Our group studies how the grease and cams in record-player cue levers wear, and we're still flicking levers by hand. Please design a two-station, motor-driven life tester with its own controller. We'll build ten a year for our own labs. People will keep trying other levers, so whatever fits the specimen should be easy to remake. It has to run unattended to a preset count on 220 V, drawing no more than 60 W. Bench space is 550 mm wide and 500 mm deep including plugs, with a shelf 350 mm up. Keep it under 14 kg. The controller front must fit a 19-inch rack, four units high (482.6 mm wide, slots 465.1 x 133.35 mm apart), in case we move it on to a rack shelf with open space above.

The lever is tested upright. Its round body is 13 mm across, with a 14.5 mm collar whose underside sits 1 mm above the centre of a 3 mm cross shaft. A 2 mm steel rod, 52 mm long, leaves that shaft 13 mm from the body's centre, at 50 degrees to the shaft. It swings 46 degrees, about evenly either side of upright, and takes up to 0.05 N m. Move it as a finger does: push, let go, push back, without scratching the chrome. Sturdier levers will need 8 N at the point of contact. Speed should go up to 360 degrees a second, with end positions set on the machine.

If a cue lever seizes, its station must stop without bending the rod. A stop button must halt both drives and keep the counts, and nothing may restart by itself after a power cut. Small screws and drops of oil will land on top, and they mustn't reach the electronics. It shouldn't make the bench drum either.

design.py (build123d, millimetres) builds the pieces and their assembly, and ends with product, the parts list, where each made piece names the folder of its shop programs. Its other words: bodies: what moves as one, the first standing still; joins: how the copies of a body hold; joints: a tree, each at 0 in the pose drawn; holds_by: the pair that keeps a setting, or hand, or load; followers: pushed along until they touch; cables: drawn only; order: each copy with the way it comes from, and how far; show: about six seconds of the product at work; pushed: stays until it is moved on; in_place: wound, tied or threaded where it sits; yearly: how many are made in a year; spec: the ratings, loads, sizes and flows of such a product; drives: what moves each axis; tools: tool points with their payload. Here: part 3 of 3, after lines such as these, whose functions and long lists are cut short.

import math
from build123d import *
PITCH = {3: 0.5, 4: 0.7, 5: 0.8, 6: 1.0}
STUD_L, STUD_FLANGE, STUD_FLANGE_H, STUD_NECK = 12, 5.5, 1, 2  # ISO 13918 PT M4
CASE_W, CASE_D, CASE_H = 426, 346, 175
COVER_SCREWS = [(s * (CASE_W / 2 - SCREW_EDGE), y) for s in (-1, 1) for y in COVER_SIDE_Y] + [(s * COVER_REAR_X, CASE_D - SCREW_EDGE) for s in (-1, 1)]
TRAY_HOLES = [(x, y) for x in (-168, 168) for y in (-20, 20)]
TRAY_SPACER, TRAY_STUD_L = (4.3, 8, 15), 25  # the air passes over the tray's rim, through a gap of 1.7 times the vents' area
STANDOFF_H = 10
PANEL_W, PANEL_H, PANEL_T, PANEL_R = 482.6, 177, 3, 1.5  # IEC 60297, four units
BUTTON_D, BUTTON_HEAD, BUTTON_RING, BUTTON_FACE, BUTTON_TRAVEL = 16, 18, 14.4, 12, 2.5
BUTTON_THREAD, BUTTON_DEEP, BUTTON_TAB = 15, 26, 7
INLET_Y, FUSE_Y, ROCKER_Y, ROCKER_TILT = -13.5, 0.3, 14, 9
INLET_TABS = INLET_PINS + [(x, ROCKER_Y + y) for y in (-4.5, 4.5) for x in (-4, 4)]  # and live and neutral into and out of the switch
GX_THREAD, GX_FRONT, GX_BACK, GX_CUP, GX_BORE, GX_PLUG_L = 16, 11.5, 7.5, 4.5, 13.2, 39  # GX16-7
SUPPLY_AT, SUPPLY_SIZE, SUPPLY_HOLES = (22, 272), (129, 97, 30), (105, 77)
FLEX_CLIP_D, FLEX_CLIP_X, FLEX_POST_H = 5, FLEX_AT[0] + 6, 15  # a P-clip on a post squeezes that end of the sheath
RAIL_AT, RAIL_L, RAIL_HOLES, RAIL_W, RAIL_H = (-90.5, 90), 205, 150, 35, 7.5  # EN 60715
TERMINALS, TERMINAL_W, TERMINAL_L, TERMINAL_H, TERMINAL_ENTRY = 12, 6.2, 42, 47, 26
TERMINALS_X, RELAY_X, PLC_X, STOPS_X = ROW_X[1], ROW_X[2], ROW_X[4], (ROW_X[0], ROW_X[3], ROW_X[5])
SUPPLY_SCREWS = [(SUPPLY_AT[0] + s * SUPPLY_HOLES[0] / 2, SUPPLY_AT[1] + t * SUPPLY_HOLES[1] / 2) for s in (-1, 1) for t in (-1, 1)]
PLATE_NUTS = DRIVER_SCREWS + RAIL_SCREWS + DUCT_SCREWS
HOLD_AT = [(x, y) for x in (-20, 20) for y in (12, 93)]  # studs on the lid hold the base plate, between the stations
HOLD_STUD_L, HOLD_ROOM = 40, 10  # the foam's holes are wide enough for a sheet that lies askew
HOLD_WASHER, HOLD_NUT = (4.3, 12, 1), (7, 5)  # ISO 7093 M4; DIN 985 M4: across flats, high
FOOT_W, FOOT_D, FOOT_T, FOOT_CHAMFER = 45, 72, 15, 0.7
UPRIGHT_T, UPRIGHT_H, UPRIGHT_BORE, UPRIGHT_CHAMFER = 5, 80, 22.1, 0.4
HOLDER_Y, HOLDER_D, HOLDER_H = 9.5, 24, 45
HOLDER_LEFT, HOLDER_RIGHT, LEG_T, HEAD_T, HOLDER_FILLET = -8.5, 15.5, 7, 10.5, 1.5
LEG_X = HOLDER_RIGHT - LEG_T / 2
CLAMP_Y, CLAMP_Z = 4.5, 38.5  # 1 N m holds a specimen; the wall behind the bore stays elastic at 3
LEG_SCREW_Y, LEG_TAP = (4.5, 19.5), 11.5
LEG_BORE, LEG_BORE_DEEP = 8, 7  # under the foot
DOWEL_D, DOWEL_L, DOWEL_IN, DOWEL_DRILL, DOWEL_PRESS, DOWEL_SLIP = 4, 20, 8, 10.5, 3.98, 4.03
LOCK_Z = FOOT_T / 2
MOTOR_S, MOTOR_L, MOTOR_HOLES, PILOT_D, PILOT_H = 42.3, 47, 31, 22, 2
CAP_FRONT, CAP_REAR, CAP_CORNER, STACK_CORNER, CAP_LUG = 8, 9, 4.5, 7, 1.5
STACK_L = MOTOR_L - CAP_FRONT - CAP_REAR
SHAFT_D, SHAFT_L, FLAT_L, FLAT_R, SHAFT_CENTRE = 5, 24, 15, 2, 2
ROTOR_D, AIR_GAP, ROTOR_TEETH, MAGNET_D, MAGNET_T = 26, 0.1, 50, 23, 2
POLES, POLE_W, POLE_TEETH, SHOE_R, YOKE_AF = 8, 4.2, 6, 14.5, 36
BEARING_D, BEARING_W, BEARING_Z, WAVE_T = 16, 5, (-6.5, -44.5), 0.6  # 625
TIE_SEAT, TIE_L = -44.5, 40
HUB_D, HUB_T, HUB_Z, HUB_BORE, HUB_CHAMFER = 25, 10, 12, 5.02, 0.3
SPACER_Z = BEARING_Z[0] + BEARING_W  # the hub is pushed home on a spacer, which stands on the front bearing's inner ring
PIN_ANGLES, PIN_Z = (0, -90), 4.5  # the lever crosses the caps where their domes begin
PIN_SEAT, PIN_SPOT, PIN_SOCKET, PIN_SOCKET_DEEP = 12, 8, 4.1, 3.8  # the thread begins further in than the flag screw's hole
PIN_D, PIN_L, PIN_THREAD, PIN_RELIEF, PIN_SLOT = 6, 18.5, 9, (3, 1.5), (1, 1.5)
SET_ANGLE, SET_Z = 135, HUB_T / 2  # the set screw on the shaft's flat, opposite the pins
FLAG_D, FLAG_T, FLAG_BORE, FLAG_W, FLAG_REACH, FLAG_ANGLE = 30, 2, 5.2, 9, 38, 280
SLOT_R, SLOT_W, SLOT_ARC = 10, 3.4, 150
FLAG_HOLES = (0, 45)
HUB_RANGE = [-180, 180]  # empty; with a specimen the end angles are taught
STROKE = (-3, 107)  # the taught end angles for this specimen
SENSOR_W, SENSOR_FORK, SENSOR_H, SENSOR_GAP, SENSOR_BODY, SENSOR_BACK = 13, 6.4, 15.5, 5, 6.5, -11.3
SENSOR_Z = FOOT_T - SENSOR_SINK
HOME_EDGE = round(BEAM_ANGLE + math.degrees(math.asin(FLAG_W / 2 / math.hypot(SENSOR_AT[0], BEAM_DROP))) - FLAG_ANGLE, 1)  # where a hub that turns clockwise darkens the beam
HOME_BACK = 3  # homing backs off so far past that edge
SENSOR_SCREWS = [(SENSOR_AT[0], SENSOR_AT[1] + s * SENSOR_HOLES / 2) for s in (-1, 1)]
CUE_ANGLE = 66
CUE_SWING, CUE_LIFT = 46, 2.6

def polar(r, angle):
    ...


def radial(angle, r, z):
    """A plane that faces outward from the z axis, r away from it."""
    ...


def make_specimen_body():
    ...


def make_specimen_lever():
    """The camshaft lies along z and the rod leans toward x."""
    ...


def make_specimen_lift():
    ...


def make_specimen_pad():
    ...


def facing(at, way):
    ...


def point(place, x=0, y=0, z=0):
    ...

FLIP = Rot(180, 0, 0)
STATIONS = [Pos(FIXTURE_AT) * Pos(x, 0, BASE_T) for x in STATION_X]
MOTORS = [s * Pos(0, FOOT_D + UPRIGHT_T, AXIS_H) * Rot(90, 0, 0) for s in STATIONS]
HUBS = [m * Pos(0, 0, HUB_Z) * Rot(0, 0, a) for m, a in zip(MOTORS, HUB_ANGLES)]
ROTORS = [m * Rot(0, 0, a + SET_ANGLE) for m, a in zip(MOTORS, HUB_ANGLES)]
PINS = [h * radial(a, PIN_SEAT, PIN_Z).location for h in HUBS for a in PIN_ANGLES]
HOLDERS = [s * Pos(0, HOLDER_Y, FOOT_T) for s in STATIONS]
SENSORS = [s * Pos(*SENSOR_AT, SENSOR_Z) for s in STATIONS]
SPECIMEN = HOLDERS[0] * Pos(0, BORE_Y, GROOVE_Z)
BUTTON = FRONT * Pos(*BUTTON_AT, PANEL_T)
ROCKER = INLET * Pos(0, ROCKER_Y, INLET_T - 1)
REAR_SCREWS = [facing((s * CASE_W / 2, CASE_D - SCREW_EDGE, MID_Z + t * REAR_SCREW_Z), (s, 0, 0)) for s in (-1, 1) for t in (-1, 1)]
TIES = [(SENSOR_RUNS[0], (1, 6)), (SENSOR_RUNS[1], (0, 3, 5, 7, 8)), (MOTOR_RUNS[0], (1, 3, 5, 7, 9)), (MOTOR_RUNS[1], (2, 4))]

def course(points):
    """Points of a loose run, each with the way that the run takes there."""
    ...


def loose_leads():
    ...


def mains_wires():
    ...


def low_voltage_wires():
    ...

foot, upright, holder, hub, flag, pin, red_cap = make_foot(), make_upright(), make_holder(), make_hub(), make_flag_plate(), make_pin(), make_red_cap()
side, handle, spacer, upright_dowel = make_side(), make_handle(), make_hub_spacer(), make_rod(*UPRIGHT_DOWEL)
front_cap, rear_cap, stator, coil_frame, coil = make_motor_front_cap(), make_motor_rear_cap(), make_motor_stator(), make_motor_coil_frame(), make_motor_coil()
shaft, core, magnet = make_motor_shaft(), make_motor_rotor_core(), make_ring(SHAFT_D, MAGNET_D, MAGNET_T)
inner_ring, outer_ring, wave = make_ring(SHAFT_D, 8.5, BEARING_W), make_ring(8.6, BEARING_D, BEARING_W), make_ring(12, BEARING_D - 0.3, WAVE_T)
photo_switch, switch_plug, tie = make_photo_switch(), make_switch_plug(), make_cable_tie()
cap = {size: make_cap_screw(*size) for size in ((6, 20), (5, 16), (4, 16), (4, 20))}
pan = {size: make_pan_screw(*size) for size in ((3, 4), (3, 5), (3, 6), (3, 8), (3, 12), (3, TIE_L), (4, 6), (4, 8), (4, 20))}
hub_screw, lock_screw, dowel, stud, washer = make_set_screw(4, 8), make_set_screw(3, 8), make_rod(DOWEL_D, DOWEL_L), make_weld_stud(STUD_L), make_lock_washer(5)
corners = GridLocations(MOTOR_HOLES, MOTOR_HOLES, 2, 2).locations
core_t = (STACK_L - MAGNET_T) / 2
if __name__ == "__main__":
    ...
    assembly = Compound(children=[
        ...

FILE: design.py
        *[place * Pos(LEG_X, y, LEG_BORE_DEEP - FOOT_T) * FLIP * cap[4, 16] for place in HOLDERS for y in LEG_SCREW_Y],  # Holder screw
        *[place * Pos(LEG_X, HOLDER_D / 2, DOWEL_IN - DOWEL_L) * dowel for place in HOLDERS],  # Holder dowel
        *[place * facing((LEG_X + DOWEL_D / 2 + 8, HOLDER_Y + HOLDER_D / 2, LOCK_Z), (1, 0, 0)) * lock_screw for place in STATIONS],  # Dowel set screw
        *[place * facing((HOLDER_LEFT, CLAMP_Y, CLAMP_Z), (-1, 0, 0)) * cap[4, 20] for place in HOLDERS],  # Clamp screw
        *[place * front_cap for place in MOTORS],  # Motor front cap
        *[place * stator for place in MOTORS],  # Motor stator
        *[place * rear_cap for place in MOTORS],  # Motor rear cap
        *[place * end * coil_frame for place in MOTORS for end in (Pos(0, 0, -CAP_FRONT), Pos(0, 0, CAP_REAR - MOTOR_L) * FLIP)],  # Motor coil frame
        *[place * Pos(0, 0, -CAP_FRONT - STACK_L / 2) * Rot(0, 0, 360 * k / POLES) * coil for place in MOTORS for k in range(POLES)],  # Motor coil
        *[place * Pos(0, 0, z) * outer_ring for place in MOTORS for z in BEARING_Z],  # Motor bearing outer ring
        *[place * Pos(0, 0, BEARING_Z[1] - WAVE_T) * wave for place in MOTORS],  # Motor wave washer
        *[place * at * Pos(0, 0, TIE_SEAT) * FLIP * pan[3, TIE_L] for place in MOTORS for at in corners],  # Motor tie screw
        *[place * shaft for place in ROTORS],  # Motor shaft
        *[place * Pos(0, 0, z) * inner_ring for place in ROTORS for z in BEARING_Z],  # Motor bearing inner ring
        *[place * Pos(0, 0, -CAP_FRONT - z) * Rot(0, 0, a) * core for place in ROTORS for z, a in ((core_t, 0), (STACK_L, 180 / ROTOR_TEETH))],  # Motor rotor core
        *[place * Pos(0, 0, -CAP_FRONT - core_t - MAGNET_T) * magnet for place in ROTORS],  # Motor magnet
        *[place * at * Pos(0, 0, UPRIGHT_T) * pan[3, 8] for place in MOTORS for at in corners],  # Motor screw
        *[place * Pos(0, 0, SPACER_Z) * spacer for place in MOTORS],  # Hub spacer
        *[place * hub for place in HUBS],  # Hub
        *[place * radial(SET_ANGLE, FLAT_R + 8, SET_Z).location * hub_screw for place in HUBS],  # Hub set screw
        *[place * pin for place in PINS],  # Pin
        *[place * red_cap for place in PINS],  # Red cap
        *[place * Pos(0, 0, HUB_Z + HUB_T) * Rot(0, 0, FLAG_ANGLE) * flag for place in MOTORS],  # Flag plate
        *[place * Pos(*polar(SLOT_R, FLAG_HOLES[0]), HUB_T + FLAG_T) * pan[3, 5] for place in HUBS],  # Flag screw
        *[place * photo_switch for place in SENSORS],  # Photo switch
        *[place * switch_plug for place in SENSORS],  # Switch plug
        *[place * Pos(*at, SENSOR_Z + SENSOR_BODY) * pan[3, 12] for place in STATIONS for at in SENSOR_SCREWS],  # Switch screw
        *[Plane(course(run)[k][0], x_dir=course(run)[k][1].cross(Vector(0, 0, 1)).cross(course(run)[k][1]), z_dir=course(run)[k][1]).location * tie for run, spots in TIES for k in spots],  # Cable tie
        SPECIMEN * make_specimen_body(),  # Specimen body-1
        SPECIMEN * Rot(90, 0, 0) * Rot(0, 0, CUE_ANGLE) * make_specimen_lever(),  # Specimen lever-1
        SPECIMEN * make_specimen_lift(),  # Specimen lift-1
        SPECIMEN * make_specimen_pad(),  # Specimen pad-1
    ])


# ================================================================ product
def each(name, *numbers):
    return [f"{name}-{n}" for n in numbers]


def every(name, count):
    return each(name, *range(1, count + 1))


def share(name, n, count=1):
    """The copies that belong to station n, of a piece that each station has count times."""
    return each(name, *range(n * count + 1, (n + 1) * count + 1))


def put(copies, way, travel):
    return {"put": [copies] if isinstance(copies, str) else copies, "from": [round(v, 4) for v in way], "travel": travel}


def made(folder, material, finish, **more):
    return {"folder": folder, "material": material, "finish": finish, **more}


def unit(name, material, finish, grams, **more):
    return {"bought": name, "material": material, "finish": finish, "grams": grams, **more}


def standard(name, finish="zinc steel"):
    return {"bought": name, "finish": finish}


def thread(male, d, start, end, pitch=None):
    return {"male": male, "d": d, "pitch": pitch or PITCH[d], "from": list(start), "to": list(end)}


def outward(place):
    return point(place, z=1) - point(place)

def rotor_copies(n):
    return share("Motor shaft", n) + share("Motor bearing inner ring", n, 2) + share("Motor rotor core", n, 2) + share("Motor magnet", n)


def motor_copies(n):
    fixed = (("front cap", 1), ("stator", 1), ("rear cap", 1), ("coil frame", 2), ("coil", POLES), ("bearing outer ring", 2), ("wave washer", 1), ("tie screw", 4))
    return [c for name, count in fixed for c in share(f"Motor {name}", n, count)] + rotor_copies(n)


def hub_copies(n):
    return rotor_copies(n) + [c for name, count in (("Hub spacer", 1), ("Hub", 1), ("Hub set screw", 1), ("Pin", 2), ("Red cap", 2), ("Flag plate", 1), ("Flag screw", 1)) for c in share(name, n, count)]


ABOVE, BELOW, AHEAD, BEHIND, LEFT, RIGHT = (0, 0, 1), (0, 0, -1), (0, -1, 0), (0, 1, 0), (-1, 0, 0), (1, 0, 0)


def station_groups(n):
    pins = list(zip(share("Pin", n, 2), share("Red cap", n, 2), PINS[2 * n:2 * n + 2]))
    return [
        {"group": f"holder {n + 1}", "steps": [{"put": share("Holder", n)}, put(share("Holder dowel", n), BELOW, 15), put(share("Clamp screw", n), LEFT, 25)]},
        {"group": f"hub {n + 1}", "steps": [{"put": share("Hub", n)}, *[put(copy, outward(place), 25) for pin, cap, place in pins for copy in (pin, cap)]]},
        {"group": f"drive {n + 1}", "steps": [
            {"put": share("Foot", n)}, put(share("Upright dowel", n, 2), BEHIND, 15), put(share("Upright", n), BEHIND, 15), put(share("Upright screw", n, 2), BEHIND, 25),
            put(share("Photo switch", n), ABOVE, 80), put(share("Switch screw", n, 2), ABOVE, 80), put(share("Switch plug", n), LEFT, 20),
            put(motor_copies(n), BEHIND, 35), put(share("Motor screw", n, 4), AHEAD, 20), put(share("Hub spacer", n), AHEAD, 40), put(f"@hub {n + 1}", AHEAD, 40),
            put(share("Hub set screw", n), outward(HUBS[n] * radial(SET_ANGLE, 0, 0).location), 15),
            {**put(share("Flag plate", n), AHEAD, 30), "turn": {"at": list(point(MOTORS[n])), "axis": AHEAD, "angle": 40}}, put(share("Flag screw", n), AHEAD, 10)]}]


def station_steps(n):
    """The foot is screwed down before the holder's head covers its front screw."""
    return [put(f"@drive {n + 1}", ABOVE, 30), put(share("Foot screw", n, 2), ABOVE, 80), put(f"@holder {n + 1}", ABOVE, 40),
            put(share("Holder screw", n, 2), BELOW, 45), put(share("Dowel set screw", n), RIGHT, 15)]


def earth_steps(n, rings, way):
    """On a welded stud: a plain washer on its flange, the rings, a serrated washer and the nut."""
    return [put(copy, way, 20) for copy in (f"Earth washer-{n}", *rings, f"Earth lock washer-{n}", f"Earth nut-{n}")]


def handle_screw_steps(n):
    """With its washer on, straight in from the open back of the case."""
    return [{"group": f"handle screw {n}", "steps": [{"put": [f"Handle screw-{n}"]}, put(f"Handle washer-{n}", AHEAD, 20)]}, put(f"@handle screw {n}", BEHIND, CASE_D + 20)]


def side_steps(n):
    return {"group": f"side {n + 1}", "steps": [{"put": share("Side", n)}, put(share("Lid nut", n, 2), BELOW, 8), put(share("Floor nut", n, 2), ABOVE, 8)]}


ALUMINIUM, STEEL, BLACK_COAT = "aluminium 6061-T6", "steel DC01", "#14171b paint"
MOTOR = "hybrid stepper motor NEMA 17, 42 x 47, D shaft 5, 1.8 deg, 2 A a phase, 0.55 N m"
TOUCHSCREEN = "HMI touchscreen 4.3 inch, 152 x 102, 24 V 4 W, RS-232"
PUSH_BUTTON = "latching metal push button switch 16 mm, 3 A, used at 24 V"
MAINS_INLET = "IEC appliance inlet C14 with two-pole rocker switch and fuse T2A, 250 V 10 A, screwed, 4.8 mm tabs"
WELD_STUD = f"weld stud M4 x {STUD_L}, ISO 13918 PT"
POWER_SUPPLY = "enclosed switching power supply, 85-264 V to 24 V 4.5 A, 108 W, base holes M3 on 105 x 77"
DRIVER = "microstepping driver, pulse and direction, 20-50 V, 0.3-4.2 A peak set over RS-485, 118 x 75.5 x 34"
SOCKET = "circular panel socket GX16-7, keyed, 125 V 5 A"
PLUG = "circular cable plug GX16-7 with cable clamp, keyed, 125 V 5 A"
CUE_LEVER = "cue lever of a record player, the specimen on test"
MOTOR_CORNERS = [(s * MOTOR_HOLES / 2, t * MOTOR_HOLES / 2) for s in (-1, 1) for t in (-1, 1)]

product = {
    "name": "Two-station stepper motor test fixture with rack controller",
    "yearly": 10,
    "pieces": {
        "Base plate": made("base_plate", ALUMINIUM, "aluminium"),
        "Foot": made("foot", ALUMINIUM, "aluminium"),
        "Upright": made("upright", ALUMINIUM, "aluminium"),
        "Holder": made("holder", ALUMINIUM, "aluminium"),
        "Hub": made("hub", ALUMINIUM, "aluminium", threads=[thread(False, 4, (*polar(PIN_SEAT - PIN_SOCKET_DEEP, a), PIN_Z), (*polar(HUB_BORE / 2, a), PIN_Z)) for a in PIN_ANGLES]),
        "Hub spacer": made("hub_spacer", ALUMINIUM, "aluminium"),
        "Flag plate": made("flag_plate", "aluminium 5052-H32", "aluminium"),
        "Pin": made("pin", "stainless steel 303", "stainless steel", threads=[thread(True, 4, (0, 0, -PIN_RELIEF[1]), (0, 0, -PIN_THREAD))]),
        "Foam sheet": made("foam_sheet", "foam", "#e4e4ee foam"),
        "Front panel": made("front_panel", "aluminium 5052-H32", "#0d0e10 paint"),
        "Handle": made("handle", "mild steel S235", "#0d0e10 paint"),
        "Lid": made("lid", STEEL, BLACK_COAT),
        "Vent tray": made("vent_tray", STEEL, BLACK_COAT),
        "Lid bearer": made("lid_bearer", STEEL, BLACK_COAT),
        "Floor": made("floor", STEEL, BLACK_COAT),
        "Side": made("side", STEEL, BLACK_COAT),
        "Rear panel": made("rear_panel", STEEL, BLACK_COAT),
        "Mounting plate": made("mounting_plate", "galvanised steel DX51D", "zinc steel"),
        "Interface board": made("interface_board", "FR4", "green plastic"),

        "Motor front cap": unit(MOTOR, "die-cast aluminium", "aluminium", 27, threads=[thread(False, 3, (*at, 0), (*at, -CAP_FRONT)) for at in MOTOR_CORNERS]),
        "Motor rear cap": unit(MOTOR, "die-cast aluminium", "aluminium", 26),
        "Motor stator": unit(MOTOR, "laminated steel", "#1d1d19 paint", 160),
        "Motor coil frame": unit(MOTOR, "pa66", "#e6dcc0 plastic", 0.7),
        "Motor coil": unit(MOTOR, "enamelled copper wire", "copper", 3.5),
        "Motor shaft": unit(MOTOR, "stainless steel 303", "ground steel", 10),
        "Motor rotor core": unit(MOTOR, "laminated steel", "steel", 48),
        "Motor magnet": unit(MOTOR, "neodymium", "nickel", 6),
        "Motor bearing inner ring": unit(MOTOR, "bearing steel 100Cr6", "ground steel", 1.4),
        "Motor bearing outer ring": unit(MOTOR, "bearing steel 100Cr6", "ground steel", 3.4),
        "Motor wave washer": unit(MOTOR, "spring steel", "blackened steel", 0.2),
        "Motor tie screw": unit(MOTOR, "steel", "zinc steel", 2, threads=[thread(True, 3, (0, 0, 8 - TIE_L), (0, 0, -TIE_L))]),
        "Red cap": unit("vinyl push-on cap 6 x 17", "soft pvc", "#d3170d plastic", 0.5),
        "Photo switch": unit("slot photo switch EE-SX671, 5-24 V 35 mA, NPN", "pbt", "black plastic", 3),
        "Switch plug": unit("connector EE-1001 for the photo switch, with shrink sleeves", "pa66", "black plastic", 1),
        "Cable tie": unit("cable tie 2 x 80, nylon", "pa66", "white plastic", 0.1, flexible=True),
        "Fixture stud": unit(f"weld stud M4 x {HOLD_STUD_L}, ISO 13918 PT, steel 4.8, copper plated", "mild steel S235", "copper", 3.4, threads=[thread(True, 4, (0, 0, STUD_NECK), (0, 0, HOLD_STUD_L))]),
        "Fixture bush": unit("flanged rubber bush, bore 4.3, body 8 x 12, flange 12 x 3", "rubber", "black rubber", 0.9),
        "Fixture washer": unit("large washer ISO 7093 M4", "steel", "zinc steel", 0.8),
        "Fixture nut": unit("lock nut with nylon ring DIN 985 M4", "steel", "zinc steel", 1.2, threads=[thread(False, 4, (0, 0, 0), (0, 0, HOLD_NUT[1]))]),
        "Specimen body": unit(CUE_LEVER, "brass", "chrome", 20, prop=True),
        "Specimen lever": unit(CUE_LEVER, "steel", "chrome", 3),
        "Specimen lift": unit(CUE_LEVER, "brass", "chrome", 7),
        "Specimen pad": unit(CUE_LEVER, "rubber", "black rubber", 0.2),

        "Touchscreen": unit(TOUCHSCREEN, "ABS", "#15171a plastic", 290),
        "Touchscreen glass": unit(TOUCHSCREEN, "glass", "#1e7f9b plastic", 15),
        "Touchscreen lamp": unit(TOUCHSCREEN, "pc", "#22e04a plastic", 0.1),
        "Screen clamp": unit("panel clamp for the touchscreen", "steel", "zinc steel", 4, threads=[thread(False, 4, (0, 0, -4), (0, 0, 4))]),
        "Button body": unit(PUSH_BUTTON, "stainless steel 304", "stainless steel", 13.7, threads=[thread(True, BUTTON_D, (0, 0, 0), (0, 0, -BUTTON_THREAD), 1)]),
        "Button": unit(PUSH_BUTTON, "stainless steel 304", "stainless steel", 2.3),
        "Button nut": unit(PUSH_BUTTON, "nickel brass", "nickel", 2.4, threads=[thread(False, BUTTON_D, (0, 0, 0), (0, 0, 3), 1)]),
        "Power supply": unit(POWER_SUPPLY, "aluminium", "aluminium", 340,
                             threads=[thread(False, 3, (x - SUPPLY_AT[0], y - SUPPLY_AT[1], 0), (x - SUPPLY_AT[0], y - SUPPLY_AT[1], 3)) for x, y in SUPPLY_SCREWS]),
        "Supply terminal cover": unit(POWER_SUPPLY, "pc", "clear", 2),
        "Stepper driver": unit(DRIVER, "aluminium", "black paint", 260),
        "Driver signal plug": unit(DRIVER, "pa66", "#3fae5c plastic", 5),
        "Driver power plug": unit(DRIVER, "pa66", "#3fae5c plastic", 9),
        "PLC": unit("PLC, 8 inputs with common S/S, 8 sinking transistor outputs with common COM and two pulse channels, RS-232 and RS-485, 24 V 6 W", "ABS", "#cfd0cc plastic", 300),
        "Drive relay": unit("relay in a rail socket, four poles, 7 A at 30 V DC, coil 24 V DC 1 W with diode", "pa66", "#2f62b0 plastic", 90),
        "Rail": unit(f"top-hat rail EN 60715 35 x 7.5 x {RAIL_L}", "steel", "zinc steel", 68),
        "Terminal": unit("rail terminal block 2.5 mm2, 800 V, 24 A", "pa66", "grey plastic", 8),
        "Terminal bridge": unit("plug-in terminal bridge, 6 poles, 24 A", "copper", "tin", 3.6),
        "End stop": unit("rail end stop with clamp screw", "pa66", "grey plastic", 9),
        "Duct": unit("slotted wiring duct 40 x 40 x 300", "pvc", "grey plastic", 55),
        "Duct cover": unit("wiring duct cover 40 x 300", "pvc", "grey plastic", 25),
        "Mains inlet": unit(MAINS_INLET, "pa6", "black plastic", 28),
        "Mains rocker": unit(MAINS_INLET, "pc", "#b3261e plastic", 1.5),
        "Cord connector": unit("mains cord 3 x 0.75 mm2 with moulded C13 connector, 10 A", "pvc", "black plastic", 30),
        "Cord clip": unit("nylon P-clip 7 mm, 10 wide, M4, black", "pa6", "black plastic", 0.7, flexible=True),
        "Mains flex": unit("sheathed mains flex H03VV-F 2 x 0.75 mm2, stripped at both ends", "soft pvc", "black plastic", 2, flexible=True),
        "Flex clip": unit("nylon P-clip 5 mm, 10 wide, M4, black", "pa6", "black plastic", 0.6, flexible=True),
        "Flex post": unit("brass hexagon spacer M4 x 15, tapped through", "brass", "brass", 4.2, threads=[thread(False, 4, (0, 0, 0), (0, 0, FLEX_POST_H))]),
        "Tray stud": unit(f"weld stud M4 x {TRAY_STUD_L}, ISO 13918 PT, steel 4.8, copper plated", "mild steel S235", "copper", 2.1, threads=[thread(True, 4, (0, 0, STUD_NECK), (0, 0, TRAY_STUD_L))]),
        "Tray spacer": unit("aluminium round spacer M4 x 15, plain, outside 8", "aluminium", "aluminium", 1.4),
        "Tray lock washer": unit("serrated lock washer DIN 6798 A M4", "spring steel", "zinc steel", 0.15),
        "Socket shell": unit(SOCKET, "zinc alloy", "nickel", 9.6, threads=[thread(True, GX_THREAD, (0, 0, 0), (0, 0, GX_FRONT), 1)]),
        "Socket insert": unit(SOCKET, "phenolic with brass pins", "black plastic", 2),
        "Socket nut": unit(SOCKET, "brass", "nickel", 1.4, threads=[thread(False, GX_THREAD, (0, 0, 0), (0, 0, 2), 1)]),
        "Plug body": unit(PLUG, "zinc alloy", "nickel", 17.7),
        "Plug ring": unit(PLUG, "zinc alloy", "nickel", 5.8, threads=[thread(False, GX_THREAD, (0, 0, 3.5), (0, 0, 12.1), 1)]),
        "Plug sleeve": unit("rubber cable sleeve 4 x 7.5 x 14", "rubber", "black rubber", 0.5),
        "Inlet receptacle": unit("insulated push-on receptacle 4.8 x 0.8, 0.5-1.5 mm2", "pa66", "#b3261e plastic", 0.8),
        "Button receptacle": unit("insulated push-on receptacle 2.8 x 0.5, 0.5-1.5 mm2", "pa66", "#b3261e plastic", 0.5),
        "Earth stud": unit(f"{WELD_STUD}, steel 4.8, copper plated", "mild steel S235", "copper", 1, threads=[thread(True, 4, (0, 0, STUD_NECK), (0, 0, STUD_L))]),
        "Panel earth stud": unit(f"{WELD_STUD}, aluminium AlMg3", "aluminium 5052-H32", "aluminium", 0.4, threads=[thread(True, 4, (0, 0, STUD_NECK), (0, 0, STUD_L))]),
        "Earth ring terminal": unit("crimp ring terminal M4, bare, 0.5-1.5 mm2", "copper", "tin", 0.6),
        "Earth lock washer": unit("serrated lock washer DIN 6798 A M4", "spring steel", "zinc steel", 0.15),
        "Handle washer": unit("serrated lock washer DIN 6798 A M5", "spring steel", "zinc steel", 0.3),
        "Panel ring terminal": unit("crimp ring terminal M4, bare, 0.5-1.5 mm2", "copper", "tin", 0.6),
        "Rubber foot": unit("rubber foot 20 x 10, screw hole M4, 9 kg", "rubber", "black rubber", 3.4),
        "Standoff": unit("brass hexagon spacer M4 x 10, tapped through", "brass", "brass", 2.8, threads=[thread(False, 4, (0, 0, 0), (0, 0, STANDOFF_H))]),
        "Board standoff": unit("brass hexagon spacer M3 x 10, tapped through", "brass", "brass", 1.7, threads=[thread(False, 3, (0, 0, 0), (0, 0, STANDOFF_H))]),

        **{name: standard(size, "blackened steel") for name, size in (
            ("Foot screw", "ISO4762 M6x20"), ("Upright screw", "ISO4762 M5x16"), ("Handle screw", "ISO4762 M5x16"), ("Holder screw", "ISO4762 M4x16"),
            ("Clamp screw", "ISO4762 M4x20"), ("Hub set screw", "ISO4026 M4x8"), ("Dowel set screw", "ISO4026 M3x8"), ("Lid screw", "ISO7045 M3x6"),
            ("Floor screw", "ISO7045 M3x6"), ("Rear screw", "ISO7045 M3x6"), ("Inlet screw", "ISO10642 M3x8"))},
        **{name: standard(size, "stainless steel") for name, size in (
            ("Motor screw", "ISO7045 M3x8"), ("Switch screw", "ISO7045 M3x12"), ("Flag screw", "ISO7045 M3x5"), ("Holder dowel", "ISO2338 4x20"),
            ("Upright dowel", "ISO2338 3x10"))},
        **{name: standard(size) for name, size in (
            ("Lid nut", "CLINCH M3"), ("Floor nut", "CLINCH M3"), ("Rear nut", "CLINCH M3"), ("Rubber foot nut", "CLINCH M4"), ("Plate nut", "CLINCH M4"),
            ("Cord clip nut", "CLINCH M4"), ("Cord clip washer", "ISO7089 M4"), ("Cord clip screw", "ISO7045 M4x8"),
            ("Earth washer", "ISO7089 M4"), ("Earth nut", "ISO4032 M4"), ("Inlet nut", "ISO4032 M3"), ("Rubber foot screw", "ISO7045 M4x8"),
            ("Standoff screw", "ISO7045 M4x6"), ("Plate screw", "ISO7045 M4x6"), ("Rail screw", "ISO7045 M4x6"), ("Duct screw", "ISO7045 M4x6"),
            ("Driver screw", "ISO7045 M4x8"), ("Supply screw", "ISO7045 M3x4"), ("Board screw", "ISO7045 M3x6"), ("Board standoff screw", "ISO7045 M3x6"),
            ("Screen clamp screw", "ISO7045 M4x20"), ("Tray nut", "ISO4032 M4"), ("Flex post screw", "ISO7045 M4x8"), ("Flex clip washer", "ISO7089 M4"),
            ("Flex clip screw", "ISO7045 M4x8"))},
    },
    "bodies": {
        "frame": ["Floor-1"],
        "left hub": hub_copies(0),
        "right hub": hub_copies(1),
        "specimen lever": ["Specimen lever-1"],
        "specimen lift": ["Specimen lift-1", "Specimen pad-1"],
        "button": ["Button-1"],
        "rocker": ["Mains rocker-1"],
    },
    "joins": [
        *[[f"{nut}-{k + 1}", ("Side-1", "Side-2", "Rear panel-1")[k // 2], "press"] for nut in ("Lid nut", "Floor nut") for k in range(len(COVER_SCREWS))],
        *[[nut, "Rear panel-1", "press"] for nut in every("Rear nut", len(REAR_SCREWS))],
        *[[nut, "Floor-1", "press"] for nut in every("Rubber foot nut", 4)],
        *[[nut, "Mounting plate-1", "press"] for nut in every("Plate nut", len(PLATE_NUTS))],
        ["Cord clip nut-1", "Rear panel-1", "press"],
        # The studs are welded on by capacitor discharge, before the coat.
        *[[f"Earth stud-{n}", sheet, "weld"] for n, sheet in enumerate(("Rear panel-1", "Rear panel-1", "Lid-1", "Floor-1"), 1)], ["Panel earth stud-1", "Front panel-1", "weld"],
        *[[stud, "Lid-1", "weld"] for stud in every("Tray stud", len(TRAY_HOLES)) + every("Fixture stud", len(HOLD_AT))],
        *[[unit_on_rail, "Rail-1", "snap"] for unit_on_rail in every("Terminal", TERMINALS) + every("End stop", len(STOPS_X)) + ["Drive relay-1", "PLC-1"]],
        *[[f"Duct cover-{n}", f"Duct-{n}", "snap"] for n in (1, 2)],
        ["Foam sheet-1", "Lid-1", "rests"], ["Base plate-1", "Foam sheet-1", "rests"],
        *[[f"Holder dowel-{n}", f"Holder-{n}", "press"] for n in (1, 2)],
        *[[f"Upright dowel-{n + 1}", f"Foot-{n // 2 + 1}", "press"] for n in range(4)],
        *[[f"Red cap-{n}", f"Pin-{n}", "press"] for n in (1, 2, 3, 4)],
        ["Specimen body-1", "Holder-1", "clamp"],
        *[[f"Plug sleeve-{n}", f"Plug body-{n}", "clamp"] for n in (1, 2)],
        ["Mains flex-1", "Flex clip-1", "clamp"],
        # The hubs reverse all day: these threads go in with a medium threadlocker, which a key undoes
        *[[f"Pin-{n + 1}", f"Hub-{n // 2 + 1}", "glue"] for n in range(4)],
        *[[f"{screw}-{n}", f"Hub-{n}", "glue"] for screw in ("Hub set screw", "Flag screw") for n in (1, 2)],
        # These hold by sprung contacts and pull off by hand; each bridge grips all six of its terminals
        ["Terminal bridge-1", "Terminal-3", "press"], ["Terminal bridge-2", "Terminal-9", "press"],
        ["Cord connector-1", "Mains inlet-1", "press"],
        *[[f"Switch plug-{n}", f"Photo switch-{n}", "press"] for n in (1, 2)],
        *[[copy, "Mains inlet-1", "press"] for copy in every("Inlet receptacle", len(INLET_TABS))],
        *[[copy, "Button body-1", "press"] for copy in every("Button receptacle", 2)],
    ],
    "joints": [
        *[{"name": name, "type": "hinge", "on": "frame", "moves": f"{name} hub", "at": list(point(MOTORS[n])), "axis": AHEAD, "range": HUB_RANGE} for n, name in enumerate(("left", "right"))],
        # The lever stays where a pin leaves it by the drag of the specimen's own damping grease
        {"name": "lever", "type": "hinge", "on": "frame", "moves": "specimen lever", "at": list(point(SPECIMEN)), "axis": AHEAD, "range": [0, CUE_SWING], "holds_by": ["Specimen lever-1", "Specimen body-1"]},
        {"name": "lift", "type": "slide", "on": "frame", "moves": "specimen lift", "at": list(point(SPECIMEN)), "axis": ABOVE, "range": [0, CUE_LIFT]},
        {"name": "power", "type": "slide", "on": "frame", "moves": "button", "at": list(point(BUTTON)), "axis": BEHIND, "range": [0, BUTTON_TRAVEL]},
        {"name": "mains", "type": "hinge", "on": "frame", "moves": "rocker", "at": list(point(ROCKER)), "axis": ABOVE, "range": [-2 * ROCKER_TILT, 0]},
    ],
    "followers": [
        {"joint": "lever", "between": ["Specimen lever-1", "Red cap-1", "Red cap-2"], "pushed": True},
        {"joint": "lift", "between": ["Specimen lift-1", "Specimen lever-1"], "toward": -1},
    ],
    # Direct drive: rated is the pull-out torque at 60 rpm on 24 V, peak the holding torque, both at 1.5 A a phase, where the PLC caps each driver for the 60 W.
    # Each station has a torque limit, entered with its end angles, which the PLC writes to the driver as phase current before the hub moves.
    #   The drivers wake at 0.3 A, the limit for the cue lever: the motor then gives 0.06 N m running, where the lever takes 0.05, and slips at 0.10 N m with its detent torque.
    #   That is 3.6 N at a cap and 170 MPa in the 2 mm rod, under the 235 at which the softest steel yields. More current is for sturdier specimens only.
    "drives": [{"joint": name, "by": [f"Motor stator-{n + 1}", f"Motor shaft-{n + 1}"], "rated": 0.3, "peak": 0.41, "speed": 360, "brake": False} for n, name in enumerate(("left", "right"))],
    "tools": [{"on": f"Red cap-{n + 1}", "at": list(point(place, z=PIN_L - PIN_D / 2)), "payload_kg": 0.8} for n, place in enumerate(PINS) if n % 2],
    # Mains, 220 V 0.5 A: inlet, its T2A fuse, its two-pole 10 A switch, and by sheathed flex to the supply. No mains wire goes to the front panel.
    #   The flex is clipped 16 from the ends of its cores, so one that leaves its screw can't reach the 0 V or 24 V poles.
    # Earth: inlet to its own stud on the rear panel; from a second stud there to the supply and to studs on lid, floor and front panel. The studs hold nothing else.
    #   Each side is bonded twice, by the bare seats of its rear screws and by the serrated washers of the handle screws, which also bond the handles; the vent tray by its nuts.
    #   The supply's second 0 V pole is bonded to the second stud too, so mains on the low-voltage side blows the fuse.
    # 24 V 4.5 A, from the supply to six bridged terminals, and six for 0 V: PLC (0.25 A), touchscreen (0.17 A), interface board J1 (0.15 A, behind its own 0.5 A fuse),
    #   and each driver (1.5 A a phase at most, about 0.75 A from the rail) through one pole of the drive relay: 14-11 for the left, 24-21 for the right.
    # Stop: 24 V to the button's NO, its C to the relay's A1 (42 mA); A2 reaches 0 V through the relay's own contact 41-44. With the button out the relay drops and cuts both drives.
    #   Its contact 31-34 takes 0 V off PLC X2: the PLC ends its pulses, books a stop and no failure, keeps the counts and forgets home. PLC and screen stay on.
    # Reset: neither the button nor returning mains starts anything. Reset on the screen pulses Y4, on A2, for 0.2 s; the relay pulls in if the button is in, and holds itself.
    #   Each station then waits for its own start key, and homes first.
    # PLC commons: S/S to 24 V; COM to 0 V, for the sinking outputs.
    # Left motor: PLC Y0, Y1 to board J2, through 2k2 to J4 and on to PUL- and DIR- of driver 1; PUL+ and DIR+ each have 24 V from J4 (9 mA an input);
    #   A+, A-, B+, B- to pins 1 to 4 of socket 1. Right motor: Y2, Y3, J5, driver 2, socket 2.
    # Phase currents: RS-485 from the PLC to driver 1 and on to driver 2, whose second jack holds the terminating plug.
    # Home, empty or loaded: if the switch is dark, the hub first backs off anticlockwise until it is light, and HOME_BACK more; the lifting cap is then still over 50 degrees from the lever.
    #   Then it creeps clockwise until the switch darkens. That edge, HOME_EDGE, is the reference; it lies 8 degrees before the lever's lower stop.
    # Count: a cycle crosses that edge out and back, and counts if it comes within 2 degrees both times. A jammed lever makes the motor slip by 7.2 degrees or more, and that station stops.
    # Touchscreen: serial cable to the PLC. There are no brakes, encoders or fans.
    "cables": loose_leads() + mains_wires() + low_voltage_wires(),
    "order": [
        {"put": ["Floor-1"]}, put("Earth stud-4", ABOVE, 20),
        put(every("Rubber foot nut", 4), ABOVE, 10), put(every("Rubber foot", 4), BELOW, 15), put(every("Rubber foot screw", 4), BELOW, 20),
        put(every("Standoff", 6), ABOVE, 15), put(every("Standoff screw", 6), BELOW, 15),
        *earth_steps(4, ["Earth ring terminal-8"], ABOVE),
        {"group": "mounting plate", "steps": [
            {"put": ["Mounting plate-1"]}, put(every("Plate nut", len(PLATE_NUTS)), BELOW, 10),
            put(["Power supply-1", "Supply terminal cover-1"], ABOVE, 20), put(every("Supply screw", 4), BELOW, 10), put("Flex post-1", ABOVE, 20), put("Flex post screw-1", BELOW, 10),
            put(every("Board standoff", 6), ABOVE, 15), put(every("Board standoff screw", 6), BELOW, 10), put("Interface board-1", ABOVE, 20), put(every("Board screw", 6), ABOVE, 15),
            put("Rail-1", ABOVE, 15), put(every("Rail screw", 2), ABOVE, 15),
            *[put(copy, ABOVE, 60) for copy in every("Terminal", TERMINALS)], put(every("Terminal bridge", 2), ABOVE, 15),
            put("Drive relay-1", ABOVE, 60), put("PLC-1", ABOVE, 60), put(every("End stop", len(STOPS_X)), ABOVE, 90),
            *[put(share("Stepper driver", n) + share("Driver signal plug", n) + share("Driver power plug", n), ABOVE, 30) for n in (0, 1)], put(every("Driver screw", 4), ABOVE, 90),
            put(every("Duct", 2), ABOVE, 50), put(every("Duct screw", 4), ABOVE, 50)]},
        put("@mounting plate", ABOVE, 40), put(every("Plate screw", 6), ABOVE, 100),
        side_steps(0), put("@side 1", LEFT, 40), side_steps(1), put("@side 2", RIGHT, 40), put(each("Floor screw", 1, 2, 3, 4), BELOW, 15),
        {"group": "front panel", "steps": [
            {"put": ["Front panel-1"]}, put("Panel earth stud-1", BEHIND, 20), *earth_steps(5, ["Panel ring terminal-1"], BEHIND),
            put(["Touchscreen-1", "Touchscreen glass-1", "Touchscreen lamp-1"], AHEAD, 60),
            put(each("Screen clamp", 1, 2), ABOVE, 15), put(each("Screen clamp", 3, 4), BELOW, 15), put(every("Screen clamp screw", 4), BEHIND, 40),
            put(["Button body-1", "Button-1"], AHEAD, 40), put("Button nut-1", BEHIND, 35)]},
        put("@front panel", AHEAD, 60), put(every("Handle", 2), AHEAD, 20), put("Lid bearer-1", ABOVE, 50),
        *[step for n in (1, 2, 3, 4) for step in handle_screw_steps(n)],
        {"group": "rear panel", "steps": [
            {"put": ["Rear panel-1"]}, put(each("Earth stud", 1, 2), AHEAD, 20),
            put(each("Lid nut", 5, 6), BELOW, 8), put(each("Floor nut", 5, 6), ABOVE, 8), put("Cord clip nut-1", AHEAD, 8),
            put(each("Rear nut", 1, 2), RIGHT, 8), put(each("Rear nut", 3, 4), LEFT, 8),
            *earth_steps(1, ["Earth ring terminal-1"], AHEAD), *earth_steps(2, each("Earth ring terminal", 2, 3, 4, 5, 6), AHEAD),
            put(["Mains inlet-1", "Mains rocker-1"], BEHIND, 40), put(every("Inlet screw", 2), BEHIND, 15), put(every("Inlet nut", 2), AHEAD, 35),
            put(every("Inlet receptacle", len(INLET_TABS)), AHEAD, 12),
            *[put(share("Socket shell", n) + share("Socket insert", n), AHEAD, 20) for n in (0, 1)], put(every("Socket nut", 2), BEHIND, 15)]},
        put("@rear panel", BEHIND, 55), put(each("Rear screw", 1, 2), LEFT, 15), put(each("Rear screw", 3, 4), RIGHT, 15), put(each("Floor screw", 5, 6), BELOW, 15),
        put("Flex clip-1", ABOVE, 20), {"put": ["Mains flex-1"], "in_place": "threaded"}, put("Flex clip washer-1", ABOVE, 20), put("Flex clip screw-1", ABOVE, 20),
        put(every("Button receptacle", 2), BEHIND, 12), put(every("Duct cover", 2), ABOVE, 30),
        {"group": "lid", "steps": [
            {"put": ["Lid-1"]}, put(["Earth stud-3", *every("Tray stud", 4)], BELOW, 30), put(every("Fixture stud", 4), ABOVE, 50), *earth_steps(3, ["Earth ring terminal-7"], BELOW),
            put(every("Tray spacer", 4), BELOW, 30), put("Vent tray-1", BELOW, 30), put(every("Tray lock washer", 4), BELOW, 15), put(every("Tray nut", 4), BELOW, 15)]},
        put("@lid", ABOVE, 40), put(every("Lid screw", 6), ABOVE, 15),
        *station_groups(0), *station_groups(1),
        {"group": "fixture", "steps": [{"put": ["Base plate-1"]}, *station_steps(0), *station_steps(1)]},
        put("Foam sheet-1", ABOVE, 50), put("@fixture", ABOVE, 40),
        *[put(every(f"Fixture {part}", 4), ABOVE, 100) for part in ("bush", "washer", "nut")],
        *[put(share("Plug body", n) + share("Plug ring", n), BEHIND, 25) for n in (0, 1)], put(every("Plug sleeve", 2), BEHIND, 20), put("Cord connector-1", BEHIND, 30),
        *[put(copy, BEHIND, 20) for copy in ("Cord clip-1", "Cord clip washer-1", "Cord clip screw-1")],
        {"put": every("Cable tie", sum(len(spots) for run, spots in TIES)), "in_place": "tied"},
        put(["Specimen body-1", "Specimen lever-1", "Specimen lift-1", "Specimen pad-1"], ABOVE, 40),
    ],
    "show": [
        {"move": {"left": HOME_EDGE + HOME_BACK, "right": HOME_EDGE + HOME_BACK}, "seconds": 0.4},
        {"move": {"left": HOME_EDGE, "right": HOME_EDGE}, "seconds": 0.4},
        {"move": {"left": STROKE[1], "right": -90}, "seconds": 1.3},
        {"move": {"left": STROKE[0], "right": STROKE[1]}, "seconds": 1.3},
        {"move": {"left": STROKE[1], "right": STROKE[0]}, "seconds": 1.2},
        {"move": {"left": STROKE[0], "right": STROKE[1]}, "seconds": 1.2},
        {"move": {"left": 0, "right": 0}, "seconds": 0.8},
    ],
    "spec": {
        "grams": 12400,
        "size": [PANEL_W, None, None],
        "volts": 220,
        "watts": 60,
        "mates": [["Front panel-1", "rack 19"], ["Upright-1", "NEMA 17"], ["Upright-2", "NEMA 17"]],
        "loads": [{"on": "Red cap-4", "newtons": 15, "way": [0, 0, 1]}],  # a motor at its capped current, stalled against a jammed specimen
    },
}
